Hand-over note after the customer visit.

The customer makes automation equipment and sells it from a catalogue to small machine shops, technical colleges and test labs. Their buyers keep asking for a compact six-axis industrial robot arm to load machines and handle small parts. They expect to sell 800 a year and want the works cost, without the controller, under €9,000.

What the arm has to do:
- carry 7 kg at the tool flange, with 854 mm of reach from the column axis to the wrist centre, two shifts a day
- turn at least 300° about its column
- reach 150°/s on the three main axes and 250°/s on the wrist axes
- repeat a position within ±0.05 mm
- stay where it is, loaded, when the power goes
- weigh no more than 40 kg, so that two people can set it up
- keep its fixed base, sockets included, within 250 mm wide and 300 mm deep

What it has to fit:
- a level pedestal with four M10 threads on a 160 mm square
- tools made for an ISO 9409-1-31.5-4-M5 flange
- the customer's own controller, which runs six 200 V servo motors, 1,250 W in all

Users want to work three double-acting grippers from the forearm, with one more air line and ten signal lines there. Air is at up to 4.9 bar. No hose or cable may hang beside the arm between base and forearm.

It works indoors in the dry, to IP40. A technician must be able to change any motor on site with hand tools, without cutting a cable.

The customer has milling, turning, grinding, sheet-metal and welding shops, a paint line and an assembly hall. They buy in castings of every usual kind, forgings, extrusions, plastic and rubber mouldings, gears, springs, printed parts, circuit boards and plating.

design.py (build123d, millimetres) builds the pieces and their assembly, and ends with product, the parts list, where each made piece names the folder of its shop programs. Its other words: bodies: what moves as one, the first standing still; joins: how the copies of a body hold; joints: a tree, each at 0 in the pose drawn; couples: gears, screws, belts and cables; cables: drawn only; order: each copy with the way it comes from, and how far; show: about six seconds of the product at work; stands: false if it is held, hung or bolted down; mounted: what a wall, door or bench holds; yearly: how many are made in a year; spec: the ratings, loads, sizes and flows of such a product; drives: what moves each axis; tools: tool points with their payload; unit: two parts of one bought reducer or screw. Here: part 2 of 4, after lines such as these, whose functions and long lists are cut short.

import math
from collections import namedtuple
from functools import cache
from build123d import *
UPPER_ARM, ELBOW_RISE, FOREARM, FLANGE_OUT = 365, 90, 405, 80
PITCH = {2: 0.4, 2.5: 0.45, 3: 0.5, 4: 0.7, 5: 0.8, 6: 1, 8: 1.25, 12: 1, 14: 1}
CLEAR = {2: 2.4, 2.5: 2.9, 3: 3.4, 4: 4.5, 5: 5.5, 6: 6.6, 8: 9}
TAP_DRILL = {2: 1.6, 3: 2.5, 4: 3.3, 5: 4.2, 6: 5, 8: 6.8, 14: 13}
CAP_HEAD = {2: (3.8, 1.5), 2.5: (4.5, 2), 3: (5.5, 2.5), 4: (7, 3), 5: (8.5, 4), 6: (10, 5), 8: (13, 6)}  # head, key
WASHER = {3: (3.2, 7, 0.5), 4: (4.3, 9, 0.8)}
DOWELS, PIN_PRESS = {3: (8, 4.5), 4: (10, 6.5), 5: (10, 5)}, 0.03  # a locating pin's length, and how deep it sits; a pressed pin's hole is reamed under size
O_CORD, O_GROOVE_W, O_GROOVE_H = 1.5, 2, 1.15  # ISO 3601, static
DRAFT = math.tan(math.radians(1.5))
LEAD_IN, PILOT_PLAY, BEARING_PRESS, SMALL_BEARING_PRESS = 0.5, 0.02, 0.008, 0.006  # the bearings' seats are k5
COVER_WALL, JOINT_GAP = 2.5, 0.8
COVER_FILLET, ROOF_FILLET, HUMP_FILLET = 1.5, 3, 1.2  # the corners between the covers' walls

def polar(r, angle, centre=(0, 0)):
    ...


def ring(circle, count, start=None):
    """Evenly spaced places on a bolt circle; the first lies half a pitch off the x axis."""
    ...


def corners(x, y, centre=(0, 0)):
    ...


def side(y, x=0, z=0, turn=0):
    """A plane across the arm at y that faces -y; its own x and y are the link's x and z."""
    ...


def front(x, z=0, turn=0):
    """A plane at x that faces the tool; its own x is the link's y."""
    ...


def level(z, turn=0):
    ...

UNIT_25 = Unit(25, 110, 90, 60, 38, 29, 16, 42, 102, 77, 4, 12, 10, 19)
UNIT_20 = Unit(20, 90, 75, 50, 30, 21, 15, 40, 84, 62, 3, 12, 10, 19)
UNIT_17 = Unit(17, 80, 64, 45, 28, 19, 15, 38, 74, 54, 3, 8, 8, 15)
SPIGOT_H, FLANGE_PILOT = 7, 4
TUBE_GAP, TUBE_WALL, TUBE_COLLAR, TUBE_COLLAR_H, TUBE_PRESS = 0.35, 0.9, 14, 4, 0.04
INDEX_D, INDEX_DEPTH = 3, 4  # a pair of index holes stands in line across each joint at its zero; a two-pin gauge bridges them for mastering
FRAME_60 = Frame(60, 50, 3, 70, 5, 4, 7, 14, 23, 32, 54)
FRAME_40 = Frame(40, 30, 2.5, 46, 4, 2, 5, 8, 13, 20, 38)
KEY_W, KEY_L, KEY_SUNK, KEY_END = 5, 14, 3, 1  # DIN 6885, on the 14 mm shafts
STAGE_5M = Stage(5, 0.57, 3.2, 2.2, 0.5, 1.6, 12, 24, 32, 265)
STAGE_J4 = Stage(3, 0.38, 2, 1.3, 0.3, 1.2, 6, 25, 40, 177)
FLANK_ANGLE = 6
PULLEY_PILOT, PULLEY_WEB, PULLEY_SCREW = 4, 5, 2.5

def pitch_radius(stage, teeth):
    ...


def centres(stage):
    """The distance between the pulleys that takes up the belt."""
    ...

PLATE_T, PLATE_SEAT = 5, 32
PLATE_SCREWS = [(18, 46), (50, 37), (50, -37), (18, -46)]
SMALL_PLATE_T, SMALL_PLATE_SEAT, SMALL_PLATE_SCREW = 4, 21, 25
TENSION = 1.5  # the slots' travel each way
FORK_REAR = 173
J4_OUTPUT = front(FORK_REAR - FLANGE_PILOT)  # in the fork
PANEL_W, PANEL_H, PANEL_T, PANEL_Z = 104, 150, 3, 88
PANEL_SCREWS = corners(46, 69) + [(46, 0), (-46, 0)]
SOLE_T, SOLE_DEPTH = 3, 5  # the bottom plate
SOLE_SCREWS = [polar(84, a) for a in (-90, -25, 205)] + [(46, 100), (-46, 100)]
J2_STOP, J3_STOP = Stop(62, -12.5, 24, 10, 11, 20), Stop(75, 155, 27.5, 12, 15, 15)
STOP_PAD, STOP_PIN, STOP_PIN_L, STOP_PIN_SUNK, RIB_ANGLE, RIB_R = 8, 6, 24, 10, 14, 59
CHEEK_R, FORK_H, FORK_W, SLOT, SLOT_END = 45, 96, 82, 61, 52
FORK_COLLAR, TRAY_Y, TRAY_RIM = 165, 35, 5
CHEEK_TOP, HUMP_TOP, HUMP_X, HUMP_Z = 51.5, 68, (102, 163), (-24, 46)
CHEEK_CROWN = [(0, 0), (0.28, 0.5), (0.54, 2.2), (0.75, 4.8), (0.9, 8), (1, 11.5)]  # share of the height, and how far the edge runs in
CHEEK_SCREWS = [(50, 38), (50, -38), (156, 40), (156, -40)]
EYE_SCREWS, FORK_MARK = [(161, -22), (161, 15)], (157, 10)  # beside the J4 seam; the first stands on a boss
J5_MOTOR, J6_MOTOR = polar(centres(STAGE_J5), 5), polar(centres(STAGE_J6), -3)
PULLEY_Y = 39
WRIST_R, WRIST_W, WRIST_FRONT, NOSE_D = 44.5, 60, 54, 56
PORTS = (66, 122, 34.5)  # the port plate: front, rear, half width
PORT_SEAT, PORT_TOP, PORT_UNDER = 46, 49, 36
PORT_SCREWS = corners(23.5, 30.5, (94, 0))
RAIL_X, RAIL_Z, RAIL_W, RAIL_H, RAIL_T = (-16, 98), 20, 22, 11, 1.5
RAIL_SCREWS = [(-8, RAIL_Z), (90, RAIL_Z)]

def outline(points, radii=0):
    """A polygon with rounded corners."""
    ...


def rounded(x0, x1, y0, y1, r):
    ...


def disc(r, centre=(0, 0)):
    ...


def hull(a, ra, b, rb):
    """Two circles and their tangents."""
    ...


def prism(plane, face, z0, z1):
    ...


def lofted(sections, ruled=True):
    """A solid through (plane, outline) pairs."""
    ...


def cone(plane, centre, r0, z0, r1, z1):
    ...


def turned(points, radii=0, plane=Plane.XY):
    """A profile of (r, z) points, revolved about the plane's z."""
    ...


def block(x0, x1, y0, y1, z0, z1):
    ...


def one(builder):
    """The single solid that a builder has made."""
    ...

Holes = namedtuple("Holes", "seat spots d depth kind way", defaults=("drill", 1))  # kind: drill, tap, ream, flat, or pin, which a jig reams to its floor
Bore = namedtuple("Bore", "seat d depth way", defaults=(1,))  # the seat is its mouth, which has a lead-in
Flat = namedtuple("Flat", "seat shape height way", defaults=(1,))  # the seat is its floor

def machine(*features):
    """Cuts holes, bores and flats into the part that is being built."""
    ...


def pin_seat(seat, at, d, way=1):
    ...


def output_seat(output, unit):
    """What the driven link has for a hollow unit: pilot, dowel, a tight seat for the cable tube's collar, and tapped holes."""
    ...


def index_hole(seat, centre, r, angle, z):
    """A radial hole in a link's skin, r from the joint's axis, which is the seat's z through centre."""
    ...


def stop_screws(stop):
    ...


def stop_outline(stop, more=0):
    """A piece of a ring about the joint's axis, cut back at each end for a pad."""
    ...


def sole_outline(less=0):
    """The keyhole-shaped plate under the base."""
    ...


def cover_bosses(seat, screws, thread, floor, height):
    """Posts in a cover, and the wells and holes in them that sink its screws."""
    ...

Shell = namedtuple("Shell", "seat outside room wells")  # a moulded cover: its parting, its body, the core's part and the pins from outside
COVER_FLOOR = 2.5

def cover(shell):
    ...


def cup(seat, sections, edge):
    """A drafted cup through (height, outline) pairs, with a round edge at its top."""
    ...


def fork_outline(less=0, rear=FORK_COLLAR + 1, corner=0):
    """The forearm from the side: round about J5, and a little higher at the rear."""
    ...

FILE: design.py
@cache
def fork_skin():
    stock = FORK_W / 2 + 1.5
    with BuildPart() as skin:
        add(prism(side(0), fork_outline(), -50, 50))
        add(prism(Plane.YZ, outline([(stock, 50), (stock + 1.2, 0), (stock, -50), (-stock, -50), (-stock - 1.2, 0), (-stock, 50)]), -60, 200), mode=Mode.INTERSECT)
        high = FORK_H / 2 + 0.4
        add(prism(Plane.YZ, outline([(49.2, high), (50.4, 0), (49.2, -high), (-49.2, -high), (-50.4, 0), (-49.2, high)], [10, 0, 10] * 2), FORK_COLLAR - 2, FORK_REAR + 4))
        add(cone(level(0), EYE_SCREWS[0], 5.6, FORK_H / 2 - 3, 5, FORK_H / 2 + 1.5))
        gap = SLOT / 2 - 2.5
        slot = lambda end, more: rounded(-70, end, -gap - more, gap + more, 8)
        add(lofted([(level(z), slot(end, abs(z) * DRAFT)) for z, end in ((-52, SLOT_END + 12), (-24, SLOT_END - 1.6), (0, SLOT_END - 2.3), (24, SLOT_END - 1.6), (52, SLOT_END + 12))]), mode=Mode.SUBTRACT)
    return one(skin)


def windows(flange_side, tail_side):
    """In one side wall: a close window under one motor's plate, and a taller one for the other's encoder and leads."""
    with BuildSketch() as sketch:
        for (x, z), below in ((flange_side, 21.5), (tail_side, 32)):
            add(rounded(x - 22, x + 22, z - below, z + 21.5, 3))
        add(rounded(98, 110, -8, 14, 0))
    return sketch.face()


@cache
def fork_room():
    """The room of the wrist motors and valves, with its windows in both side walls."""
    wall, inner = FORK_H / 2 - 6.5, 27
    with BuildPart() as room:
        add(prism(side(0), outline([(SLOT_END + 4.5, 25), (SLOT_END + 4.5, -25), (SLOT_END + 12.5, -wall), (160, -wall), (160, wall), (SLOT_END + 12.5, wall)], 4), -inner, inner))
        add([prism(side(0), windows(J6_MOTOR, J5_MOTOR), inner, 70), prism(side(0), windows(J5_MOTOR, J6_MOTOR), -70, -inner)])
    return one(room)


def tray(island=0):
    """The hollow in a cheek, in which its belt runs."""
    with BuildSketch() as sketch:
        add(fork_outline(TRAY_RIM, FORK_COLLAR + 0.5, 6))
        with Locations(*CHEEK_SCREWS):
            Circle(5.5, mode=Mode.SUBTRACT)
        fillet([v for v in sketch.vertices() if any(math.dist((v.X, v.Y), at) < 5.6 for at in CHEEK_SCREWS)], 4.5)
        if island:
            Circle(island, mode=Mode.SUBTRACT)
    return sketch.face()


J5_INNER, J5_DOWEL_ANGLE, J5_BORE, J5_RING = 52, 22.5, 44, 60
J5_SCREWS, J5_DOWEL = ring(J5_INNER, 8, 0), polar(J5_INNER / 2, J5_DOWEL_ANGLE)
TRUNNION_BEARING = (40, 52, 7)
BEARING_BOSS = SLOT / 2 + TRUNNION_BEARING[2] + 0.5
FORK_CUTS = {
    "rear": Flat(front(FORK_REAR), rounded(-56, 56, -56, 56, 0), 8, -1),
    **output_seat(J4_OUTPUT, UNIT_17),
    "slot": Flat(level(-50), rounded(-70, SLOT_END, -SLOT / 2, SLOT / 2, 8.5), 100),
    "port seat": Flat(level(PORT_SEAT), rounded(PORTS[0] - 0.5, PORTS[1] + 0.5, -PORTS[2] - 0.5, PORTS[2] + 0.5, 4.5), 5),
    "port window": Flat(level(PORT_UNDER), rounded(PORTS[0] + 1, PORTS[1] - 3, -26.5, 26.5, 4.5), 12),
    "port screws": Holes(level(PORT_SEAT), PORT_SCREWS, 3, 6, "tap"),
    "eye screw": Holes(level(FORK_H / 2 + 1.5), EYE_SCREWS[:1], 3, 5, "tap"), "tie screw": Holes(level(FORK_H / 2), EYE_SCREWS[1:], 3, 3.5, "tap"),
    "mark": Holes(level(FORK_H / 2), [FORK_MARK], 2, 1.5),
    "J4 index": index_hole(front(FORK_REAR), (0, 0), 50.4, 0, 4), "J5 index": index_hole(side(0), (0, 0), CHEEK_R, -90, 33.5),
    "J6 side": Flat(side(-FORK_W / 2), rounded(-60, FORK_COLLAR, -60, 60, 0), 12),
    "J6 tray top": Flat(side(-BEARING_BOSS), tray(), 4), "J6 tray": Flat(side(-TRAY_Y), tray(30), 4),
    "bearing": Bore(side(-BEARING_BOSS), TRUNNION_BEARING[1] + PILOT_PLAY, 12),  # H7: the outer ring floats, since the J5 unit's bearing places the wrist
    "J6 cover screws": Holes(side(-FORK_W / 2), CHEEK_SCREWS, 3, 7, "tap"),
    "J6 plate screws": Holes(side(-TRAY_Y, *J6_MOTOR), [(0, SMALL_PLATE_SCREW), (0, -SMALL_PLATE_SCREW)], 3, 9.5, "tap"),
    "J5 side": Flat(side(FORK_W / 2), rounded(-60, FORK_COLLAR, -60, 60, 0), 12, -1),
    "J5 tray": Flat(side(TRAY_Y), tray(), 8, -1),
    "J5 bore": Bore(side(TRAY_Y), J5_BORE + PILOT_PLAY, 9, -1),
    "J5 screws": Holes(side(TRAY_Y), J5_SCREWS, CLEAR[3], 8, "drill", -1),
    "J5 dowel": pin_seat(side(TRAY_Y), J5_DOWEL, 3, -1)._replace(depth=8),
    "J5 cover screws": Holes(side(FORK_W / 2), CHEEK_SCREWS, 3, 7, "tap", -1),
    "J5 plate screws": Holes(side(TRAY_Y, *J5_MOTOR), [(0, SMALL_PLATE_SCREW), (0, -SMALL_PLATE_SCREW)], 3, 9.5, "tap", -1)}


def make_fork():
    with BuildPart() as fork:
        add(fork_skin())
        add(fork_room(), mode=Mode.SUBTRACT)
        machine(*FORK_CUTS.values())
    return one(fork)


def cheek_body(less, hump):
    """A cheek cover on z = 0; the lower one has a hump over the J5 motor's encoder."""
    height = CHEEK_TOP - FORK_W / 2
    with BuildPart() as body:
        rows = [(rise * (height - less), inset + less * (1 - 0.7 * rise ** 2)) for rise, inset in CHEEK_CROWN]
        add(lofted([(level(z), fork_outline(inset, FORK_COLLAR - 0.5 + 0.75 * (inset - less), 8 - less)) for z, inset in rows], False))
        if hump:
            add(cup(Plane.XY, [(z, hump_outline(k, less)) for z, k in ((0, 0), (HUMP_TOP - FORK_W / 2 - less, 1))], 6 - less))
        if hump and not less:
            add(hump_foot())
    return one(body)


def hump_outline(share, less, less_at_edge=0):
    """At a share of the hump's height; two of its sides lie at the cover's edge."""
    return rounded(HUMP_X[0] + less + 2 * share, HUMP_X[1] - less - less_at_edge - 2 * share, HUMP_Z[0] + less + 3 * share, HUMP_Z[1] - less - less_at_edge - 8 * share, 13 - less)


def hump_foot():
    """The blend between the hump and the cover's flat crown; it runs out toward the cover's edge."""
    crown, top, r = CHEEK_TOP - FORK_W / 2, HUMP_TOP - FORK_W / 2, HUMP_FILLET
    arc = [polar(r + 0.05, angle, (r, crown + r)) for angle in range(180, 271, 30)]
    rows = [(level(z), hump_outline(z / top, -out, 3 * r)) for out, z in arc]
    return lofted(rows, False)


@cache
def cheek_shell(hump):
    posts, wells = cover_bosses(Plane.XY, CHEEK_SCREWS, 3, COVER_FLOOR, HUMP_TOP - FORK_W / 2)
    if hump:
        posts += [cone(Plane.XY, at, 3.2, 0.5, 3.4, 12) for at in RAIL_SCREWS]
        wells += [cone(Plane.XY, at, 1.1, 2, 1.2, 20) for at in RAIL_SCREWS]
    return Shell(Plane.XY, cheek_body(0, hump), cheek_body(COVER_WALL - 0.3, hump).cut(*posts), wells)


def make_cheek_cover():
    return cover(cheek_shell(False))


def make_hump_cover():
    return cover(cheek_shell(True))


# ---------------------------------------------------------------- wrist body
J5_FLANGE, J5_CIRCLE, J5_DEPTH, J5_RING_H = 80, 74, 18, 6.5  # the flat size 17 unit
J5_FLOOR = SLOT / 2 - J5_DEPTH
J6_UNIT, J6_CIRCLE, J6_SEAT, J6_FRONT, J6_OUTPUT = 53, 47, 51, 69, 71  # the size 14 unit, from the wrist centre
TRUNNION_SPIGOT, TRUNNION_SCREWS = 24, ring(32, 4)
# The hollow is the mitre gears' case: O-rings shut it, and it takes 30 g of NLGI 0 gear grease through one plug while the other lets out the air
O_RINGS, GREASE_PORTS, GREASE_Y = {"J5": 41.5, "Trunnion": 21.5, "J6": 28}, (-60, -120), -4


@cache
def wrist_skin():
    stock = WRIST_W / 2 + 2
    with BuildPart() as skin:
        add(turned([(0, -stock), (WRIST_R - 0.8, -stock), (WRIST_R, 0), (WRIST_R - 0.8, stock), (0, stock)], [0, 4, 0, 4, 0], side(0)))
        add(turned([(0, 15), (31.8, 15), (29.5, WRIST_FRONT + 2), (0, WRIST_FRONT + 3)], plane=front(0)))
    return one(skin)


def wrist_room():
    return turned([(0, 19), (28.5, 19), (30, -J5_FLOOR - 2.5), (37, -J5_FLOOR - 2.5), (38, -40), (0, -40)], [0, 5, 0, 2, 0, 0], side(0))


WRIST_CUTS = {
    "J5 side": Flat(side(WRIST_W / 2), hull((0, 0), 50, (-30, 0), 38), 4, -1),
    "J5 seat": Bore(side(WRIST_W / 2), J5_FLANGE + PILOT_PLAY, WRIST_W / 2 - J5_FLOOR, -1),
    "J5 screws": Holes(side(J5_FLOOR), ring(J5_CIRCLE, 8), 3, 7, "tap", -1),
    "J5 dowel": pin_seat(side(J5_FLOOR), (J5_CIRCLE / 2, 0), 3, -1),
    "J6 side": Flat(side(-WRIST_W / 2), hull((0, 0), 50, (-30, 0), 38), 4),
    "trunnion seat": Bore(side(-WRIST_W / 2), TRUNNION_SPIGOT + PILOT_PLAY, 13),
    "trunnion screws": Holes(side(-WRIST_W / 2), TRUNNION_SCREWS, 3, 6, "tap"),
    "front": Flat(front(-WRIST_FRONT), disc(34), 5),
    "J6 seat": Bore(front(-WRIST_FRONT), J6_UNIT + PILOT_PLAY, WRIST_FRONT - J6_SEAT),
    "J6 way": Holes(front(-J6_SEAT), [(0, 0)], 22.5, J6_SEAT - 24),
    "J6 screws": Holes(front(-J6_SEAT), ring(J6_CIRCLE, 6), 3, 6.5, "tap"),
    "J6 dowel": pin_seat(front(-J6_SEAT), (J6_CIRCLE / 2, 0), 3),
    "J6 seal": Flat(front(O_GROOVE_H - J6_SEAT), disc((O_RINGS["J6"] + O_CORD + O_GROOVE_W) / 2) - disc((O_RINGS["J6"] + O_CORD - O_GROOVE_W) / 2), O_GROOVE_H),
    "J5 index": index_hole(side(0), (0, 0), WRIST_R - 0.5, -90, 22),
    # Each grease plug tightens on the end of its thread, and cannot pass the narrower way to the gears
    **{f"grease {name} {k + 1}": index_hole(side(0), (0, 0), WRIST_R, angle, -GREASE_Y)._replace(d=d, depth=depth, kind=kind)
       for k, angle in enumerate(GREASE_PORTS) for name, d, depth, kind in (("port", 5, 4.5, "tap"), ("way", TAP_DRILL[5], 19, "drill"))}}


def make_wrist_body():
    with BuildPart() as wrist:
        add(wrist_skin())
        add(wrist_room(), mode=Mode.SUBTRACT)
        machine(*WRIST_CUTS.values())
    return one(wrist)


# ---------------------------------------------------------------- turned and cut pieces of the drives
def lathe(points, radii=0):
    with BuildPart() as part:
        with BuildSketch(Plane.XZ):
            add(outline(points, radii))
        revolve(axis=Axis.Z)
    return one(part)


def tip_radius(stage, teeth):
    return pitch_radius(stage, teeth) - stage.line


def groove_side(stage, teeth, cutter=0):
    """Half a groove that lies along +x, or the way of a cutter of that radius in it: its bottom, the flank's foot and top, the middle and the end of the tip's round."""
    r, tips = stage.groove / 2, tip_radius(stage, teeth)
    centre, along, across = Vector(tips - stage.depth + r, 0), Vector(polar(1, FLANK_ANGLE)), Vector(polar(1, 90 + FLANK_ANGLE))
    foot = centre + across * (r + stage.tip)
    tip = foot + along * (math.sqrt((tips - stage.tip) ** 2 - foot.dot(across) ** 2) - foot.dot(along))
    outward = tip.normalized()
    return [centre - Vector(r - cutter, 0), centre + across * (r - cutter), *(tip + way.normalized() * (stage.tip + cutter) for way in (-across, outward - across, outward))]


@cache
def toothed(stage, teeth):
    """The outline of a timing pulley."""
    bottom, foot, top, middle, land = groove_side(stage, teeth)
    pitch, other = 360 / teeth, lambda p: Vector(p.X, -p.Y)
    with BuildLine() as tooth:
        ThreePointArc(other(land), other(middle), other(top))
        Line(other(top), other(foot))
        ThreePointArc(other(foot), bottom, foot)
        Line(foot, top)
        ThreePointArc(top, middle, land)
        ThreePointArc(land, polar(tip_radius(stage, teeth), pitch / 2), other(land).rotate(Axis.Z, pitch))
    return Face(Wire([edge.rotate(Axis.Z, k * pitch) for k in range(teeth) for edge in tooth.edges()]))


def stage_of(unit):
    return STAGE_J4 if unit is UNIT_17 else STAGE_5M


def pulley_circle(unit):
    return (unit.shaft + unit.bore) / 2


def input_pulley_profile(unit, more=0):
    """z = 0 bears on the end of the reducer's hollow shaft; the screws' heads lie toward -z, from where the belt slides on over a chamfer."""
    stage = stage_of(unit)
    r, bore, seat = tip_radius(stage, stage.large) + more, unit.bore / 2, (unit.shaft + PILOT_PLAY) / 2
    end, lead = PULLEY_PILOT - stage.width - (3 if unit is UNIT_17 else 2), LEAD_IN + more
    well = pulley_circle(unit) / 2 + 2.8
    back = [(bore, -PULLEY_WEB), (well, -PULLEY_WEB), (well, end)] if end < -PULLEY_WEB else [(bore, end)]
    return [*back, (r - lead, end), (r, end + lead), (r, PULLEY_PILOT), (seat + 0.3, PULLEY_PILOT), (seat, PULLEY_PILOT - 0.3), (seat, 0), (bore, 0)]


def pulley_holes(unit):
    return Holes(level(0), ring(pulley_circle(unit), 4), CLEAR[PULLEY_SCREW], PULLEY_WEB + 0.5)


@cache
def input_pulley(unit):
    stage = stage_of(unit)
    with BuildPart() as pulley:
        add(lathe(input_pulley_profile(unit, 1)))
        add(prism(Plane.XY, toothed(stage, stage.large), -20, 10), mode=Mode.INTERSECT)
        machine(pulley_holes(unit)._replace(seat=level(-1), depth=PULLEY_WEB - 0.5))
    return one(pulley)


def make_large_pulley():
    return input_pulley(UNIT_25)


def make_j3_pulley():
    return input_pulley(UNIT_20)


def make_j4_pulley():
    return input_pulley(UNIT_17)


def cable_tube_profile(unit):
    """It keeps the harness off the fast shaft. Its collar is pressed into the driven link, and at z = 0 the reducer's face bears on it."""
    r, collar, end = unit.bore / 2 - TUBE_GAP, (unit.bore + TUBE_COLLAR + TUBE_PRESS) / 2, -unit.height - unit.stub - (9 if unit is UNIT_17 else 11)
    bore = r - TUBE_WALL - (unit is UNIT_25) * 0.75
    return [(bore + 0.4, end), (r, end), (r, 0), (collar, 0), (collar, TUBE_COLLAR_H - 0.3), (collar - 0.3, TUBE_COLLAR_H), (bore + 2, TUBE_COLLAR_H), (bore, TUBE_COLLAR_H - 2), (bore, end + 1)]


def make_large_cable_tube():
    return lathe(cable_tube_profile(UNIT_25))


def make_j3_cable_tube():
    return lathe(cable_tube_profile(UNIT_20))


def make_j4_cable_tube():
    return lathe(cable_tube_profile(UNIT_17))


def slot_outline(at, d):
    return hull((at[0] - TENSION, at[1]), d / 2, (at[0] + TENSION, at[1]), d / 2)


def motor_holes(frame, at, thickness):
    return Holes(level(thickness), [(at[0] + x, at[1] + y) for x, y in ring(frame.circle, 4)], frame.thread, thickness + 2 * PITCH[frame.thread], "tap")


def motor_plate_outline():
    """x runs from the reducer's axis to the motor's; the slots tension the belt."""
    motor = centres(STAGE_5M)
    half = [(9, 34), (9, 53), (26, 53), (58, 44), (motor + 31, 31)]
    with BuildSketch() as sketch:
        add(outline([(22, -22), *[(x, -y) for x, y in half], *half[::-1], (22, 22)], [8, 3, 4, 10, 10, 4, 4, 10, 10, 4, 3, 8]))
        add([disc(FRAME_60.pilot / 2 + 0.15, (motor, 0)), *(slot_outline(at, CLEAR[4]) for at in PLATE_SCREWS)], mode=Mode.SUBTRACT)
    return sketch.face()


@cache
def make_motor_plate():
    with BuildPart() as plate:
        extrude(motor_plate_outline(), PLATE_T, dir=(0, 0, 1))
        machine(motor_holes(FRAME_60, (centres(STAGE_5M), 0), PLATE_T))
    return one(plate)


def small_plate_outline():
    half = [(21, 20.5), (5.5, SMALL_PLATE_SCREW + 5), (-5.5, SMALL_PLATE_SCREW + 5), (-21, 20.5)]
    with BuildSketch() as sketch:
        add(outline(half + [(-x, -y) for x, y in half], 3))
        add([disc(FRAME_40.pilot / 2 + 0.15), *(slot_outline((0, way * SMALL_PLATE_SCREW), CLEAR[3]) for way in (1, -1))], mode=Mode.SUBTRACT)
    return sketch.face()


@cache
def make_small_motor_plate():
    with BuildPart() as plate:
        extrude(small_plate_outline(), SMALL_PLATE_T, dir=(0, 0, 1))
        machine(motor_holes(FRAME_40, (0, 0), SMALL_PLATE_T))
    return one(plate)


def stop_holes(stop):
    top = level(stop.height)
    return [Holes(top, stop_screws(stop), CLEAR[6], stop.height + 0.5), Holes(top, [polar(stop.r, stop.angle)], STOP_PIN + PIN_PRESS, stop.height + 0.5, "ream")]


def stop_block(stop):
    with BuildPart() as part:
        extrude(stop_outline(stop), stop.height, dir=(0, 0, 1))
        machine(*stop_holes(stop))
    return one(part)


def make_j2_stop():
    return stop_block(J2_STOP)


def make_j3_stop():
    return stop_block(J3_STOP)


# The wrist's shafts and their housings stand along z, measured outward from the wrist centre.
SHAFT_D, SHAFT_COLLAR, SHAFT_FLAT, SHAFT_END = 8, 10.5, 3.5, 48
# Each runs in two F688 bearings, whose flanges seat on the two ends of one bore; the collar and the pulley hold them there.
BEARING_D, BEARING_W, BEARING_FLANGE, BEARING_FLANGE_W, BEARING_END = 16, 5, 18, 1.1, 38.5
BEARING_SEAT = BEARING_END - BEARING_FLANGE_W
MITRE_BACK, MITRE_TEETH, MITRE_SHIM = 20, 20, 0.2  # each mitre gear backs on a shoulder, with a shim that sets the mesh
J5_SHAFT, J6_SHAFT = (16.5, 25.5, 26.5), (8.5, MITRE_BACK + MITRE_SHIM, 22.9)  # inner end, and the collar's faces toward the hub and the bearing


def shaft_profile(ends, stock=0):
    r, seat, c = SHAFT_D / 2, (SHAFT_D + SMALL_BEARING_PRESS) / 2 + stock, 0.4
    return [(0, ends[0]), (r - c, ends[0]), (r, ends[0] + c), (r, ends[1]), (SHAFT_COLLAR / 2, ends[1]), (SHAFT_COLLAR / 2, ends[2]), (seat, ends[2]), (seat, SHAFT_END - c - stock), (seat - c - stock, SHAFT_END), (0, SHAFT_END)]


def shaft_flats(ends):
    seat = Plane((SHAFT_FLAT, 0, 0), x_dir=(0, 0, 1), z_dir=(1, 0, 0))
    return [Flat(seat, rounded(a, b, -9, 9, 0), 1) for a, b in ((ends[0] - 7, ends[1] - 1), (PULLEY_Y + 1, SHAFT_END + 7))]


def wrist_shaft(ends):
    with BuildPart() as shaft:
        add(lathe(shaft_profile(ends)))
        machine(*shaft_flats(ends))
    return one(shaft)


def make_j5_shaft():
    return wrist_shaft(J5_SHAFT)


def make_j6_shaft():
    return wrist_shaft(J6_SHAFT)


def bearing_bore(start):
    r = (BEARING_D + PILOT_PLAY / 2) / 2
    return [(r + 0.3, BEARING_SEAT), (r, BEARING_SEAT - 0.3), (r, start + 0.3), (r + 0.3, start)]


def seal_groove(d, z):
    r, w = d / 2, O_GROOVE_W / 2
    return [(r, z - w), (r - O_GROOVE_H, z - w), (r - O_GROOVE_H, z + w), (r, z + w)]


J5_HOUSING_T, J5_HOUSING_END, J5_SEAL_Z, TRUNNION_SEAL_Z = BEARING_SEAT - TRAY_Y, J5_SHAFT[2] + BEARING_FLANGE_W, 32.5, 27
J5_HOUSING = [(11, J5_HOUSING_END), (11, SLOT / 2 - 1.5), (J5_BORE / 2 - 0.4, SLOT / 2 - 1.5), (J5_BORE / 2, SLOT / 2 - 1.1), *seal_groove(J5_BORE, J5_SEAL_Z), (J5_BORE / 2, TRAY_Y), (J5_RING / 2, TRAY_Y),
              (J5_RING / 2, BEARING_SEAT), *bearing_bore(J5_HOUSING_END)]
J5_HOUSING_HOLES = Holes(level(TRAY_Y + J5_HOUSING_T), J5_SCREWS, CLEAR[3], J5_HOUSING_T + 0.5)


def make_j5_housing():
    with BuildPart() as housing:
        add(lathe(J5_HOUSING))
        machine(J5_HOUSING_HOLES)
    return one(housing)


TRUNNION_R, TRUNNION_WELL, TRUNNION_END = (TRUNNION_BEARING[0] + BEARING_PRESS) / 2, 3.2, J6_SHAFT[2] + BEARING_FLANGE_W
TRUNNION = [(TRUNNION_SPIGOT / 2 - 0.4, TRUNNION_END), (TRUNNION_SPIGOT / 2, TRUNNION_END + 0.4), *seal_groove(TRUNNION_SPIGOT, TRUNNION_SEAL_Z), (TRUNNION_SPIGOT / 2, WRIST_W / 2),
            (TRUNNION_R - 0.4, WRIST_W / 2), (TRUNNION_R, WRIST_W / 2 + 0.4), (TRUNNION_R, BEARING_END - 1), (TRUNNION_R + 1.3, BEARING_END - 1), (TRUNNION_R + 1.3, BEARING_END), (BEARING_FLANGE / 2 + 0.2, BEARING_END), (BEARING_FLANGE / 2 + 0.2, BEARING_SEAT), *bearing_bore(TRUNNION_END)]
TRUNNION_HOLES = [Holes(level(BEARING_END), TRUNNION_SCREWS, 6, TRUNNION_WELL, "flat"), Holes(level(BEARING_END), TRUNNION_SCREWS, CLEAR[3], BEARING_END - WRIST_W / 2 + 0.5)]


def make_trunnion():
    with BuildPart() as trunnion:
        add(lathe(TRUNNION))
        machine(*TRUNNION_HOLES)
    return one(trunnion)


# ---------------------------------------------------------------- nose, flange and tool; z runs from the wrist centre toward the tool
NOSE_LIP, FLANGE_D, FLANGE_CIRCLE, FLANGE_RECESS, FLANGE_SPIGOT = 2, 40, 31.5, 20, 12  # ISO 9409-1-31.5-4-M5
NOSE = [(J6_UNIT / 2 + 0.35, WRIST_FRONT + 0.4), (NOSE_D / 2, WRIST_FRONT + 0.4), (NOSE_D / 2, J6_FRONT + 2.6), (NOSE_D / 2 - 0.4, J6_FRONT + 3), (J6_UNIT / 2 + 0.1, J6_FRONT + 3), (J6_UNIT / 2 + 0.1, J6_FRONT + NOSE_LIP),
        (FLANGE_D / 2 + 0.4, J6_FRONT + NOSE_LIP), (FLANGE_D / 2 + 0.4, J6_FRONT), (J6_UNIT / 2 + 0.05, J6_FRONT), (J6_UNIT / 2 + 0.05, WRIST_FRONT + 0.7)]
NOSE_HOLES = Holes(level(J6_FRONT + NOSE_LIP), ring(J6_CIRCLE, 6), CLEAR[3], NOSE_LIP + 0.3)
NOSE_INDEX = Holes(level(J6_FRONT + NOSE_LIP), [(J6_CIRCLE / 2, 0)], INDEX_D, NOSE_LIP + 0.3, "ream")  # in line with the flange's pin hole at J6's zero


def make_nose_ring():
    with BuildPart() as nose:
        add(lathe(NOSE))
        machine(NOSE_HOLES, NOSE_INDEX)
    return one(nose)


OUTPUT_CIRCLE, FLANGE_WELL = 29, 3.5
FLANGE_SCREWS = [polar(OUTPUT_CIRCLE / 2, a) for a in (75, 105, 165, 195, 255, 285)]

FLANGE = [(0, J6_OUTPUT - 1.5), (FLANGE_SPIGOT / 2 - 0.3, J6_OUTPUT - 1.5), (FLANGE_SPIGOT / 2, J6_OUTPUT - 1.2), (FLANGE_SPIGOT / 2, J6_OUTPUT), (FLANGE_D / 2, J6_OUTPUT), (FLANGE_D / 2, FLANGE_OUT - 0.4), (FLANGE_D / 2 - 0.4, FLANGE_OUT), (0, FLANGE_OUT)]
FLANGE_CUTS = {"recess": Bore(level(FLANGE_OUT), FLANGE_RECESS, 5), "tool screws": Holes(level(FLANGE_OUT), ring(FLANGE_CIRCLE, 4), 5, FLANGE_OUT - J6_OUTPUT + 1.6, "tap"),
               "pin hole": Holes(level(FLANGE_OUT), [(FLANGE_CIRCLE / 2, 0)], 5, DOWELS[5][1], "ream"),
               "wells": Holes(level(FLANGE_OUT), FLANGE_SCREWS, 6, FLANGE_WELL, "flat"), "screws": Holes(level(FLANGE_OUT), FLANGE_SCREWS, CLEAR[3], FLANGE_OUT - J6_OUTPUT + 0.5)}


def make_tool_flange():
    with BuildPart() as flange:
        add(lathe(FLANGE))
        machine(*FLANGE_CUTS.values())
    return one(flange)


TOOL_W, TOOL_L, TOOL_LIP, TOOL_LIP_H, TOOL_WELL, TOOL_SPIGOT = 34, 37, 38, 5, 14, 3
TOOL_END = FLANGE_OUT + TOOL_L
TOOL_HOLES = [Holes(level(TOOL_END), ring(FLANGE_CIRCLE, 4), 9, TOOL_WELL, "flat"), Holes(level(TOOL_END), ring(FLANGE_CIRCLE, 4), CLEAR[5], TOOL_L + 0.5), Holes(level(TOOL_END), [(0, 0)], 8, 14, "tap")]
# The flange's dowel clocks the block by the flanks of an open slot, whose floor keeps it in its hole; the spigot alone centres the block
TOOL_SLOT_R, TOOL_SLOT_H, TOOL_SLOT_PLAY = (5 + PILOT_PLAY) / 2, 5.5, 0.5
TOOL_SLOT = Flat(level(FLANGE_OUT + TOOL_SLOT_H), hull((FLANGE_CIRCLE / 2 - TOOL_SLOT_PLAY, 0), TOOL_SLOT_R, (TOOL_W / 2 + 6, 0), TOOL_SLOT_R), TOOL_SLOT_H, -1)


def make_tool_block():
    with BuildPart() as tool:
        with BuildSketch(level(FLANGE_OUT)):
            RectangleRounded(TOOL_W, TOOL_W, 1.5)
        extrude(amount=TOOL_L - TOOL_LIP_H)
        with BuildSketch(level(TOOL_END - TOOL_LIP_H)):
            RectangleRounded(TOOL_LIP, TOOL_W + 1, 1.5)
        extrude(amount=TOOL_LIP_H)
        with BuildSketch(level(FLANGE_OUT)):
            Circle((FLANGE_RECESS - PILOT_PLAY) / 2)
        extrude(amount=-TOOL_SPIGOT)
        machine(*TOOL_HOLES, TOOL_SLOT)
    return one(tool)


# ---------------------------------------------------------------- port plate, which is the valves' manifold too
VALVES_X, VALVES_Y, VALVE_PORTS, VALVE_SCREW, VALVE_H = (72.5, 82.7, 92.9), -5, 6, 16.5, 16
OUTLETS = [(x, VALVES_Y + k * VALVE_PORTS) for x in VALVES_X for k in (1, -1)]
INLET, THROUGH_PORT, SIGNAL_PORT = (103, VALVES_Y), (103, -18), (108, 16)
MANIFOLD, GALLERY_Z = (PORTS[0] + 1.5, PORTS[1] - 3.5, 26), 41.5
GALLERY = front(MANIFOLD[0], GALLERY_Z)
PORT_CUTS = {
    "screws": Holes(level(PORT_TOP), PORT_SCREWS, CLEAR[3], 4), "outlets": Holes(level(PORT_TOP), OUTLETS + [THROUGH_PORT], 5, 4.5, "tap"),
    "signal": Holes(level(PORT_TOP), [SIGNAL_PORT], 14, PORT_TOP - PORT_UNDER + 2, "tap"),
    "inlets": Holes(level(PORT_UNDER), [INLET, THROUGH_PORT], 5, 4.5, "tap", -1),
    "valve screws": Holes(level(PORT_UNDER), [(x, VALVES_Y + k * VALVE_SCREW) for x in VALVES_X for k in (1, -1)], 2, 5, "tap", -1),
    "valve ports": Holes(level(PORT_UNDER), [(x, VALVES_Y + k * VALVE_PORTS) for x in VALVES_X for k in range(-2, 3)], 2, 6, "drill", -1),
    "supply gallery": Holes(GALLERY, [(VALVES_Y, 0)], TAP_DRILL[5], INLET[0] - MANIFOLD[0]), "plug": Holes(GALLERY, [(VALVES_Y, 0)], 5, 4.5, "tap"),
    "exhaust galleries": Holes(GALLERY, [(VALVES_Y + 2 * k * VALVE_PORTS, 0) for k in (1, -1)], 3.4, VALVES_X[-1] + 1.5 - MANIFOLD[0])}


def make_port_plate():
    with BuildPart() as plate:
        extrude(level(PORT_SEAT) * rounded(PORTS[0], PORTS[1], -PORTS[2], PORTS[2], 4), PORT_TOP - PORT_SEAT, dir=(0, 0, 1))
        extrude(level(PORT_UNDER) * rounded(MANIFOLD[0], MANIFOLD[1], -MANIFOLD[2], MANIFOLD[2], 4.5), PORT_SEAT - PORT_UNDER, dir=(0, 0, 1))
        machine(*PORT_CUTS.values())
    return one(plate)


# ---------------------------------------------------------------- sheet metal
RAIL_SLOTS = [RAIL_X[0] + 21 + 18 * k for k in range(5)]


def make_side_rail():
    """A channel for tying tool cables to, on the lower cheek cover; z = 0 is its back."""
    w, t = RAIL_W / 2, RAIL_T
    with BuildPart() as rail:
        section = outline([(-w, RAIL_H), (-w, 0), (w, 0), (w, RAIL_H), (w - t, RAIL_H), (w - t, t), (t - w, t), (t - w, RAIL_H)], [0, 2 * t, 2 * t, 0, 0, t, t, 0])
        add(prism(Plane.YZ, section, *RAIL_X))
        add([prism(Plane.XY, disc(1.7, (x, 0)), -1, 3) for x, _ in RAIL_SCREWS], mode=Mode.SUBTRACT)
        add([block(x - 3, x + 3, -w - 1, 2 * t - w, RAIL_H - 3, RAIL_H + 1) for x in RAIL_SLOTS], mode=Mode.SUBTRACT)
    return one(rail)


# Both sockets are fitted from behind, so that they come off the panel with the harness and pass through the J1 belt
MAIN_PLUG, SIGNAL_PLUG, AIR_INLETS, EARTH = (-17, -40), (27, -33), [(13, -53), (30, -53)], (12, -36)
MAIN_D, MAIN_SCREWS = 35, 15.5
EARTH_SCREW = Holes(level(PANEL_T), [EARTH], 4, PANEL_T + 1.5, "tap")
BOARD_W, BOARD_H, BOARD_T, BOARD_AT, BOARD_STANDOFF = 76, 78, 1.6, (0, 21), 20
BOARD_HOLES, CELL_PLUGS = corners(33.5, 34.5), [(-11, 28), (11, 28)]
STANDOFFS = [(x, y + BOARD_AT[1]) for x, y in BOARD_HOLES]
BOARD_PLUGS = {f"J{k + 1}": (-18 + 18 * (k % 3), -32 + 10 * (k // 3)) for k in range(6)} | {"J7": (0, -11)}
# The cells are clipped to a door in the panel and come out with it; their leads plug into the board's back
DOOR_AT, DOOR, DOOR_WINDOW, DOOR_T, DOOR_SPOTS = (0, 28), (76, 70), (56, 60), 2, [(33, 0), (-33, 0)]
CELL_D, CELL_L, CELL_CLIPS = 14.5, 50.5, [(-8, -7), (8, -7)]
DOOR_SCREWS = Holes(level(PANEL_T), [(x, y + DOOR_AT[1]) for x, y in DOOR_SPOTS], 3, PANEL_T + 1, "tap")


def panel_outline():
    with BuildSketch() as sketch:
        RectangleRounded(PANEL_W, PANEL_H, 5)
        for spots, d in ((PANEL_SCREWS, CLEAR[4]), ([MAIN_PLUG], MAIN_D + 0.4), (corners(MAIN_SCREWS, MAIN_SCREWS, MAIN_PLUG), CLEAR[3]), ([SIGNAL_PLUG], 14.3), (AIR_INLETS, 12.3), (STANDOFFS, 4.2)):
            with Locations(*spots):
                Circle(d / 2, mode=Mode.SUBTRACT)
        with Locations(DOOR_AT):
            RectangleRounded(*DOOR_WINDOW, 4, mode=Mode.SUBTRACT)
    return sketch.face()


def door_outline():
    with BuildSketch() as sketch:
        RectangleRounded(*DOOR, 4)
        with Locations(*DOOR_SPOTS, *CELL_CLIPS):
            Circle(CLEAR[3] / 2 + 0.1, mode=Mode.SUBTRACT)
    return sketch.face()


def make_battery_door():
    with BuildPart() as door:
        extrude(door_outline(), DOOR_T, dir=(0, 0, 1))
    return one(door)


def make_connector_panel():
    with BuildPart() as panel:
        extrude(panel_outline(), PANEL_T, dir=(0, 0, 1))
        machine(EARTH_SCREW, DOOR_SCREWS)
    return one(panel)


FLOOR_CLIP = (17, 44)


def bottom_plate_outline():
    with BuildSketch() as sketch:
        add(sole_outline(0.6))
        with Locations(*SOLE_SCREWS, FLOOR_CLIP):
            Circle(CLEAR[3] / 2 + 0.1, mode=Mode.SUBTRACT)
    return sketch.face()


def make_bottom_plate():
    with BuildPart() as plate:
        extrude(bottom_plate_outline(), SOLE_T, dir=(0, 0, 1))
    return one(plate)


# Each strand of the harness: its diameter, its place in the bundle, and the diameter of its plug
Strand = namedtuple("Strand", "d u v plug")
STRANDS = {"air": Strand(6, 0.6, -0.3, 11.4), "valve air": Strand(4, -2.6, 3.9, 8.2), "signals": Strand(4.5, -4.7, 0.2, 10),
           "J5 power": Strand(3.5, 1.3, -5, 8), "J6 power": Strand(3.5, -2.2, -4.6, 8), "J5 encoder": Strand(3, 1.8, 4.1, 7), "J6 encoder": Strand(3, 4.6, 2.9, 7),
           "J4 power": Strand(3.5, 6.2, 0, 8), "J4 encoder": Strand(3, -0.1, 6.4, 7), "J3 power": Strand(4, 4.8, -3.5, 8), "J3 encoder": Strand(3, -5.4, -3.6, 7),
           "earth": Strand(2, -0.7, -7, 5), "J2 power": Strand(4.5, -6.9, 4.2, 0), "J2 encoder": Strand(3, 5, 6.6, 0)}
# A bracket on the J2 and on the J3 motor plate grips the bundle on the joint's axis, holds a plug for each strand that goes on, and grips the bundle again beyond them.
# So no twist reaches a plug, and the harness parts there for a new belt or reducer. The plugs' field: how many, its radius, and which way the harness runs through it
Bracket = namedtuple("Bracket", "plugs r way grip bundle")
BRACKETS = {"J2": Bracket(12, 27, -1, (-6, -40), 21), "J3": Bracket(7, 22, 1, (-3, -38), 14)}
BRACKET_T, BRACKET_WEB, BRACKET_W, BRACKET_H, BRACKET_SCREWS = 2, -30, 30, 46, PLATE_SCREWS[::3]
AXIS_BUNDLE, GROMMET_WALL, PLUG_SPREAD, PLUG_L = 16, 2, 3, 26


def plug_spots(bracket):
    return {name: (PLUG_SPREAD * s.u, PLUG_SPREAD * s.v * bracket.way) for name, s in list(STRANDS.items())[:bracket.plugs]}


def bracket_legs(bracket):
    """The foot and the top, each as far as its bend; x runs from the joint's axis to the motor."""
    bend, (x, y) = BRACKET_WEB + 2 * BRACKET_T, BRACKET_SCREWS[0]
    half = [(bend, BRACKET_W / 2), (bend + 10, BRACKET_W / 2), (x - 5, y + 6), (x + 6, y + 6)]
    with BuildSketch() as foot:
        add(outline([(a, -b) for a, b in half] + half[::-1], [0, 5, 5, 5, 5, 5, 5, 0]))
        add([disc(AXIS_BUNDLE / 2 + GROMMET_WALL), *(disc(CLEAR[4] / 2 + 0.1, at) for at in BRACKET_SCREWS)], mode=Mode.SUBTRACT)
    with BuildSketch() as top:
        add([hull((0, 0), bracket.r, bracket.grip, bracket.bundle / 2 + 5) & rounded(bend + 3, 50, -70, 70, 0), rounded(bend, 0, -BRACKET_W / 2, BRACKET_W / 2, 0)])
        add([disc(bracket.bundle / 2 + GROMMET_WALL, bracket.grip), *(disc(STRANDS[name].plug / 2 + 0.1, at) for name, at in plug_spots(bracket).items())], mode=Mode.SUBTRACT)
    return foot.face(), top.face()


def harness_bracket(bracket):
    (foot, top), t, x = bracket_legs(bracket), BRACKET_T, BRACKET_WEB
    with BuildPart() as part:
        add([prism(Plane.XY, foot, 0, t), prism(Plane.XY, top, BRACKET_H - t, BRACKET_H)])
        web = [(x + 3 * t, 0), (x, 0), (x, BRACKET_H), (x + 3 * t, BRACKET_H), (x + 3 * t, BRACKET_H - t), (x + t, BRACKET_H - t), (x + t, t), (x + 3 * t, t)]
        add(prism(side(0), outline(web, [0, 2 * t, 2 * t, 0, 0, t, t, 0]), -BRACKET_W / 2, BRACKET_W / 2))
    return one(part)


def make_j2_bracket():
    return harness_bracket(BRACKETS["J2"])


def make_j3_bracket():
    return harness_bracket(BRACKETS["J3"])


def make_encoder_board():
    """Joins the six encoders to the main connector and to their backup cells."""
    with BuildPart() as board:
        with BuildSketch():
            Rectangle(BOARD_W, BOARD_H)
            with Locations(*BOARD_HOLES):
                Circle(1.6, mode=Mode.SUBTRACT)
        extrude(amount=BOARD_T)
    return one(board)


# ---------------------------------------------------------------- bought: reducers
def threads(spots, d, start, end, male=False, pitch=None):
    return [{"male": male, "d": d, "pitch": pitch or PITCH[d], "from": [x, y, start], "to": [x, y, end]} for x, y in spots]


def with_holes(points, *holes):
    """A turned body with rings of plain holes: (places, diameter, from z, to z)."""
    with BuildPart() as part:
        add(lathe(points))
        add([prism(Plane.XY, disc(d / 2, at), z0, z1) for spots, d, z0, z1 in holes for at in spots], mode=Mode.SUBTRACT)
    return one(part)


def race(r, z, gap=0):
    """The vee in which the crossed rollers run, from low z to high."""
    return [(r + gap, z - 2), (r + gap + 2, z), (r + gap, z + 2)]


def pin_hole(at, d, face, way=1):
    """It takes what stands out of a dowel."""
    length, sunk = DOWELS[d]
    return [at], d + PILOT_PLAY, *sorted((face, face + way * (length - sunk + 0.8)))


LIP_SQUEEZE = 0.25


def lip_seal(r, low, high):
    return lathe([(r - LIP_SQUEEZE, low), (r + 1.6, low), (r + 1.6, high), (r + 0.7, high), (r + 0.7, low + 1.5), (r - LIP_SQUEEZE, low + 0.5)])


def gear_radius(unit):
    return unit.size * 1.26


@cache
def circular_spline(unit):
    """With the inner race and the input cover."""
    u, r, gear = unit, unit.ring / 2, gear_radius(unit)
    return with_holes([(u.shaft / 2 + 0.05, -SPIGOT_H), (u.spigot / 2 - 0.5, -SPIGOT_H), (u.spigot / 2, 0.5 - SPIGOT_H), (u.spigot / 2, 0), (r, 0), *race(r, u.ring_h + 11), (r, u.height - 7), (gear + 2, u.height - 7),
                       (gear + 2, u.ring_h - 2), (gear + 0.05, u.ring_h - 2), (gear + 0.05, 0.5), (u.shaft / 2 + 0.05, 0.5)], (ring(u.inner, u.screws), u.thread, 0, 10), pin_hole((u.inner / 2, 0), u.thread, 0))


@cache
def flexspline(unit):
    """The hat, with the outer race and the output cover."""
    u, r, gear, top = unit, unit.ring / 2, gear_radius(unit), unit.height
    return with_holes([(r + 1.6, u.ring_h), (u.flange / 2, u.ring_h), (u.flange / 2, top - 0.5), (u.flange / 2 - 0.5, top), (u.shaft / 2 + 0.05, top), (u.shaft / 2 + 0.05, top - 6), (gear - 0.7, top - 6), (gear - 0.7, 2), (gear, 2),
                       (gear, top - 6.5), (r + 0.05, top - 6.5), *race(r, u.ring_h + 11, 0.05)[::-1], (r + 0.05, u.ring_h + 4), (r + 1.6, u.ring_h + 4)],
                      (ring(u.outer, u.screws), CLEAR[u.thread], u.ring_h, top), pin_hole((u.outer / 2, 0), u.thread, top, -1))


@cache
def reducer_seal(unit):
    return lip_seal(unit.ring / 2, unit.ring_h + 0.5, unit.ring_h + 4)


@cache
def wave_generator(unit):
    """On its hollow input shaft."""
    u, r, cam = unit, unit.shaft / 2, gear_radius(unit) - 0.75
    return with_holes([(u.bore / 2, -u.stub), (r - 0.3, -u.stub), (r, 0.3 - u.stub), (r, 0.55), (r + 2, 0.55), (r + 2, 3), (cam, 3), (cam, u.ring_h - 4), (r + 2, u.ring_h - 4), (r + 2, u.height - 6.05), (r, u.height - 6.05), (r, u.height - 0.5), (u.bore / 2, u.height - 0.5)],
                      (ring(pulley_circle(u), 4), PULLEY_SCREW, -u.stub, 7 - u.stub))


J5_GEAR, J5_RACE, J5_SEAL_H = 21, 11.5, 2.5


def j5_circular_spline():
    r, pilot = J5_RING / 2, (J5_BORE + PILOT_PLAY) / 2
    return with_holes([(pilot + 0.3, 0), (r - 0.5, 0), (r, 0.5), *race(r, J5_RACE), (r, J5_DEPTH - 2.5), (J5_GEAR + 1.5, J5_DEPTH - 2.5), (J5_GEAR + 1.5, 8.5), (J5_GEAR + 0.05, 8.5), (J5_GEAR + 0.05, 1.8), (pilot, 1.8), (pilot, 0.3)],
                      (J5_SCREWS, 3, 0, 6.5), pin_hole(J5_DOWEL, 3, 0))


def j5_flexspline():
    """With the outer race, and a closed output cover that parts the unit's grease from the mitre gears'."""
    r, sealed = J5_RING / 2, J5_RING_H + J5_SEAL_H
    return with_holes([(r + 1.6, J5_RING_H), (J5_FLANGE / 2, J5_RING_H), (J5_FLANGE / 2, J5_DEPTH - 0.5), (J5_FLANGE / 2 - 0.5, J5_DEPTH), (0, J5_DEPTH), (0, J5_DEPTH - 2), (J5_GEAR - 0.7, J5_DEPTH - 2), (J5_GEAR - 0.7, 2), (J5_GEAR, 2),
                       (J5_GEAR, J5_DEPTH - 2), (r + 0.05, J5_DEPTH - 2), *race(r, J5_RACE, 0.05)[::-1], (r + 0.05, sealed), (r + 1.6, sealed)],
                      (ring(J5_CIRCLE, 8), CLEAR[3], J5_RING_H, J5_DEPTH), pin_hole((J5_CIRCLE / 2, 0), 3, J5_DEPTH, -1))


def with_set_screw(body, z, d, reach):
    """A hub with a tapped hole along +x."""
    with BuildPart() as part:
        add(body)
        add(prism(Plane.YZ, disc(d / 2, (0, z)), 0, reach), mode=Mode.SUBTRACT)
    return one(part)


def set_thread(z, d, start, end):
    return [{"male": False, "d": d, "pitch": PITCH[d], "from": [end, 0, z], "to": [start, 0, z]}]


J5_HUB_SCREW = J5_SHAFT[0] + 2.8


def j5_wave_generator():
    """In the frame of its shaft."""
    bore, (low, high) = (SHAFT_D + PILOT_PLAY) / 2, J5_SHAFT[:2]
    return with_set_screw(lathe([(bore, low), (8.5, low), (8.5, 22.3), (J5_GEAR - 0.75, 22.3), (J5_GEAR - 0.75, 28), (13, 28), (13, high), (bore + 0.3, high), (bore, high - 0.3)]), J5_HUB_SCREW, 3, 9)


J6_GEAR, J6_RACE = 17.5, J6_FRONT - 4


def j6_housing():
    """Circular spline, outer race and the housing of the input shaft's bearings."""
    return with_holes([(SHAFT_COLLAR / 2 + 0.05, MITRE_BACK + 1), (11, MITRE_BACK + 1), (11, J6_SEAT), (J6_UNIT / 2 - 0.3, J6_SEAT), (J6_UNIT / 2, J6_SEAT + 0.3), (J6_UNIT / 2, J6_FRONT - 0.3), (J6_UNIT / 2 - 0.3, J6_FRONT), (J6_GEAR + 0.05, J6_FRONT), *race(J6_GEAR, J6_RACE, 0.05)[::-1],
                       (J6_GEAR + 0.05, J6_SEAT + 2), (4.05, J6_SEAT + 2), (4.05, 38.05), (6.05, 38.05), (6.05, 33.95), (SHAFT_COLLAR / 2 + 0.05, 33.95)],
                      (ring(J6_CIRCLE, 6), CLEAR[3], J6_SEAT, J6_FRONT), pin_hole((J6_CIRCLE / 2, 0), 3, J6_SEAT))


def j6_output():
    recess = (FLANGE_SPIGOT + PILOT_PLAY) / 2
    return with_holes([(0, 62), (J6_GEAR - 0.6, 62), (J6_GEAR - 0.6, J6_SEAT + 2.5), (J6_GEAR, J6_SEAT + 2.5), *race(J6_GEAR, J6_RACE), (J6_GEAR, J6_OUTPUT), (recess + 0.3, J6_OUTPUT), (recess, J6_OUTPUT - 0.3), (recess, J6_OUTPUT - 2), (0, J6_OUTPUT - 2)],
                      (ring(OUTPUT_CIRCLE, 12), 3, J6_OUTPUT - 6.5, J6_OUTPUT))


def j6_input():
    with BuildPart() as part:
        add(lathe([*shaft_profile(J6_SHAFT)[:5], (SHAFT_COLLAR / 2, 34), (6, 34), (6, 38), (4, 38), (4, J6_SEAT + 3), (J6_GEAR - 0.65, J6_SEAT + 3), (J6_GEAR - 0.65, 59), (0, 59)]))
        machine(shaft_flats(J6_SHAFT)[0])
    return one(part)


MITRE_SCREW, MITRE_HUB = 16, 8


@cache
def mitre_gear():
    """Module 1, 20 teeth; the cone's apex is the origin."""
    pitch_r, face = MITRE_TEETH / 2, 0.7
    at = lambda rise, wide, k: Vector(pitch_r + rise * math.sqrt(0.5), wide, pitch_r - rise * math.sqrt(0.5)) * k
    flank = [(-1.25, 0.46), (-0.5, 0.68), (0, 0.84), (0.5, 1.06), (1.1, 1.38)]
    gap = Solid.make_loft([Wire.make_polygon([at(rise, w, k) for rise, w in flank] + [at(rise, -w, k) for rise, w in flank[::-1]]) for k in (face - 0.08, 1.08)], True)
    rim = [(p.X, p.Z) for p in (at(-1.8, 0, face), at(1, 0, face), at(1, 0, 1), at(-2.6, 0, 1))]
    bore = (SHAFT_D + PILOT_PLAY) / 2
    with BuildPart() as gear:
        add(lathe([(bore, rim[0][1]), *rim, (MITRE_HUB, rim[-1][1] + 0.2), (MITRE_HUB, MITRE_BACK), (bore + 0.3, MITRE_BACK), (bore, MITRE_BACK - 0.3)]))
        add([Rot(0, 0, 360 * k / MITRE_TEETH) * gap for k in range(MITRE_TEETH)], mode=Mode.SUBTRACT)
    return with_set_screw(one(gear), MITRE_SCREW, 3, 9)


# ---------------------------------------------------------------- bought: motors, pulleys and belts
def motor_section(frame, reliefs):
    with BuildSketch() as sketch:
        RectangleRounded(frame.square, frame.square, frame.square / 14)
        for x, y in reliefs:
            add(hull((x, y), CAP_HEAD[frame.thread][0] / 2 + 0.5, (1.4 * x, 1.4 * y), 10), mode=Mode.SUBTRACT)
    return sketch.face()


def motor_screws(frame):
    return ring(frame.circle, 4)[::4 // frame.screws]


def power_socket(motor):
    """The middle of the socket's face, on the motor's -x side."""
    return Vector(-motor.frame.square / 2 - (4 if motor.frame is FRAME_60 else 1), 0, 14 - motor.stator)


def encoder_socket(motor):
    return Vector(3 - motor.frame.cap / 2, 0, -motor.stator - motor.brake - motor.encoder / 2)


@cache
def motor_stator(motor):
    f, socket = motor.frame, power_socket(motor)
    with BuildPart() as stator:
        extrude(motor_section(f, []), f.flange_h, dir=(0, 0, -1))
        extrude(motor_section(f, ring(f.circle, 4)), motor.stator, dir=(0, 0, -1))
        add([prism(Plane.XY, disc(f.pilot / 2), 0, f.pilot_h), block(socket.X, -f.square / 3, -6, 6, socket.Z - 5, socket.Z + 5)])
        add([prism(Plane.XY, disc(f.thread / 2 + 0.25, at), -f.flange_h, 0) for at in motor_screws(f)], mode=Mode.SUBTRACT)
        add(lathe([(0, 5), (f.shaft / 2 + 0.05, 5), (f.shaft / 2 + 0.05, -10), (f.rotor / 2 + 0.5, -10), (f.rotor / 2 + 0.5, 8 - motor.stator), (f.shaft / 2 + 0.05, 8 - motor.stator), (f.shaft / 2 + 0.05, -motor.stator), (0, -motor.stator)]), mode=Mode.SUBTRACT)
    return one(stator)


def parallel_key(frame):
    r, end = frame.shaft / 2, frame.shaft_l - KEY_END
    return prism(Plane.YZ, hull((0, end - KEY_L + KEY_W / 2), KEY_W / 2, (0, end - KEY_W / 2), KEY_W / 2), r - KEY_SUNK, r - KEY_SUNK + KEY_W)


@cache
def motor_rotor(motor):
    f, r, tail = motor.frame, motor.frame.shaft / 2, -motor.stator - motor.brake - 8
    with BuildPart() as rotor:
        add(lathe([(0, f.shaft_l), (r - 0.4, f.shaft_l), (r, f.shaft_l - 0.4), (r, -10.05), (r + 2, -10.05), (r + 2, -13), (f.rotor / 2, -13), (f.rotor / 2, 11 - motor.stator), (r + 2, 11 - motor.stator),
                   (r + 2, 8.05 - motor.stator), (r, 8.05 - motor.stator), (r, tail), (0, tail)]))
        add(parallel_key(f) if f is FRAME_60 else block(r - 0.5, r + 1, -r, r, f.pilot_h + 2, f.shaft_l + 1), mode=Mode.SUBTRACT)  # a keyway, or a flat for the set screw
    return one(rotor)


@cache
def motor_brake(motor):
    with BuildPart() as brake:
        add(prism(Plane.XY, motor_section(motor.frame, ring(motor.frame.circle, 4)), -motor.stator - motor.brake, -motor.stator))
        add(prism(Plane.XY, disc(motor.frame.shaft / 2 + 0.3), -200, 0), mode=Mode.SUBTRACT)
    return one(brake)


@cache
def motor_encoder(motor):
    r, face, socket = motor.frame.cap / 2, -motor.stator - motor.brake, encoder_socket(motor)
    bore = motor.frame.shaft / 2 + 0.3
    with BuildPart() as encoder:
        add(lathe([(bore, face), (r, face), (r, face - motor.encoder), (0, face - motor.encoder), (0, face - 9), (bore, face - 9)], [0, 0, 3, 0, 0, 0]))
        add(block(-r - 1, 6 - r, -r, r, face - motor.encoder - 1, face + 1), mode=Mode.SUBTRACT)
        add(block(socket.X, 7 - r, -5, 5, socket.Z - 4, socket.Z + 4))
    return one(encoder)


def pulley_width(stage):
    return stage.width + (4 if stage is STAGE_5M else 3)


def pulley_screw(stage):
    return 4 if stage is STAGE_5M else 3


@cache
def stock_pulley(stage, bore, flanged=True):
    """z = 0 is the motor's side, where a small boss bears on a bearing's inner ring. Only the motor's pulley has flanges, so a belt slides onto the other."""
    width, b, rim = pulley_width(stage), (bore + PILOT_PLAY) / 2, tip_radius(stage, stage.small) + stage.back + 0.2
    with BuildPart() as pulley:
        add([prism(Plane.XY, toothed(stage, stage.small), 0, width), prism(Plane.XY, disc(b + 1.2), -0.5, 0), *(prism(Plane.XY, disc(rim), z, z + 1) for z in (0, width - 1) if flanged)])
        add(prism(Plane.XY, disc(b), -1, width), mode=Mode.SUBTRACT)
        if stage is STAGE_5M:
            add(block(0, bore / 2 + KEY_W - KEY_SUNK + 0.3, -KEY_W / 2 - 0.01, KEY_W / 2 + 0.01, -1, width), mode=Mode.SUBTRACT)
    return with_set_screw(one(pulley), width / 2, pulley_screw(stage), rim)


@cache
def belt(stage):
    """From the reducer's axis along +x to the motor; its teeth lie in the pulleys' grooves and aren't drawn."""
    loop = lambda more: hull((0, 0), tip_radius(stage, stage.large) + more, (centres(stage), 0), tip_radius(stage, stage.small) + more)
    with BuildPart() as part:
        with BuildSketch():
            add(loop(stage.back))
            add(loop(0.02), mode=Mode.SUBTRACT)
        extrude(amount=stage.width / 2, both=True)
    return one(part)


# ---------------------------------------------------------------- bought: standard parts
def with_socket(body, key, top, depth):
    with BuildPart() as part:
        add(body)
        with BuildSketch(level(top)):
            RegularPolygon(key / 2, 6, major_radius=False)
        extrude(amount=-depth, mode=Mode.SUBTRACT)
    return one(part)


def shank(d, length):
    return [(0, -length), (0.385 * d, -length), (d / 2, 0.12 * d - length), (d / 2, 0)]


@cache
def cap_screw(d, length):
    head, key = CAP_HEAD[d]
    return with_socket(lathe([*shank(d, length), (head / 2, 0), (head / 2, 0.9 * d), (0.45 * head, d), (0, d)]), key, d, 0.55 * d)


@cache
def button_screw(d, length):
    r, high = 0.95 * d, 0.55 * d
    return with_socket(lathe([*shank(d, length), (r, 0), (r, 0.15 * high), (0.91 * r, 0.4 * high), (0.41 * r, high), (0, high)]), {3: 2, 4: 2.5, 5: 3}[d], high, 0.6 * high)


@cache
def set_screw(d, length):
    return with_socket(lathe([*shank(d, length), (0, 0)]), d / 2, 0, 0.39 * length)


@cache
def tapping_screw():
    return lathe([(0, -9.5), (0.3, -9.5), (1.45, -7.2), (1.45, 0), (2.75, 0), (2.75, 1.4), (1.8, 2.4), (0, 2.4)])


TERMINAL_T, TERMINAL_END = 0.8, Vector(0, -12, 2.6)


@cache
def ring_terminal():
    with BuildPart() as part:
        add([prism(Plane.XY, disc(4), 0, TERMINAL_T), block(-2, 2, -6.3, 0, 0, TERMINAL_T), prism(side(0), disc(2, (0, TERMINAL_END.Z)), 5.2, -TERMINAL_END.Y)])
        add(prism(Plane.XY, disc(WASHER[4][0] / 2), 0, TERMINAL_T), mode=Mode.SUBTRACT)
    return one(part)


def stop_pad(stop):
    """About the middle of its width and thickness; z = 0 is the foot of the block."""
    return block(0.5 - stop.width / 2, stop.width / 2 - 0.5, -STOP_PAD / 2, STOP_PAD / 2, 1, stop.height - 1)


@cache
def dowel(d, length):
    c = d / 10
    return lathe([(0, 0), (d / 2 - c, 0), (d / 2, c), (d / 2, length - c), (d / 2 - c, length), (0, length)])


@cache
def diamond_pin(d):
    """Its shank lies below z = 0. The head bears on two lands toward y, so it clocks a unit and leaves the centring to the pilot."""
    length, sunk = DOWELS[d]
    land = [(d / 8, d / 2 - 0.02 * d), (d / 8, d), (-d / 8, d), (-d / 8, d / 2 - 0.02 * d), (-0.38 * d, 0)]
    with BuildPart() as pin:
        add(Pos(0, 0, -sunk) * dowel(d - PILOT_PLAY, length))
        add(prism(Plane.XY, outline(land + [(-x, -y) for x, y in land]), -1, length), mode=Mode.INTERSECT)
        add(Pos(0, 0, -sunk) * dowel(d, sunk))
    return one(pin)


def o_ring(bore):
    return Solid.make_torus((bore + O_CORD) / 2, O_CORD / 2)


@cache
def hole_plug():
    r = CLEAR[6] / 2 + 0.2
    return lathe([(0, -6), (r - 0.6, -6), (r, -5), (r, 0), (r + 1.2, 0), (r + 1.2, 1), (0, 1)])


@cache
def sleeve(bore, outside, height):
    return lathe([(bore / 2, 0), (outside / 2, 0), (outside / 2, height), (bore / 2, height)])


def bearing_ring(d, width, other):
    """d is the diameter on the seat, where the edges are broken; other is the profile of the side toward the balls, from high z to low."""
    r, c = d / 2, math.copysign(0.3, other[0][0] - d / 2)
    return lathe([(r + c, 0), (r, 0.3), (r, width - 0.3), (r + c, width), *other])


def trunnion_bearing_ring(d, gap):
    """The row of balls is drawn as a ridge on the inner ring, which runs in the outer ring's groove"""
    bore, outside, width = TRUNNION_BEARING
    r = (bore + outside) / 4 - 1
    return bearing_ring(d, width, [(r + gap, width), *race(r, width / 2, gap)[::-1], (r + gap, 0)])


def flanged_ring():
    """The outer ring of an F688, with its flange on top."""
    r, under = BEARING_D / 2, BEARING_W - BEARING_FLANGE_W
    return lathe([(5.55, 0), (r - 0.3, 0), (r, 0.3), (r, under), (BEARING_FLANGE / 2, under), (BEARING_FLANGE / 2, BEARING_W), (5.55, BEARING_W)])


def hexagon(flats, z0, z1):
    with BuildSketch() as sketch:
        RegularPolygon(flats / 2, 6, major_radius=False)
    return prism(Plane.XY, sketch.face(), z0, z1)


@cache
def nut(bore, flats, height):
    with BuildPart() as part:
        add(hexagon(flats, 0, height))
        add(prism(Plane.XY, disc(bore / 2), 0, height), mode=Mode.SUBTRACT)
    return one(part)
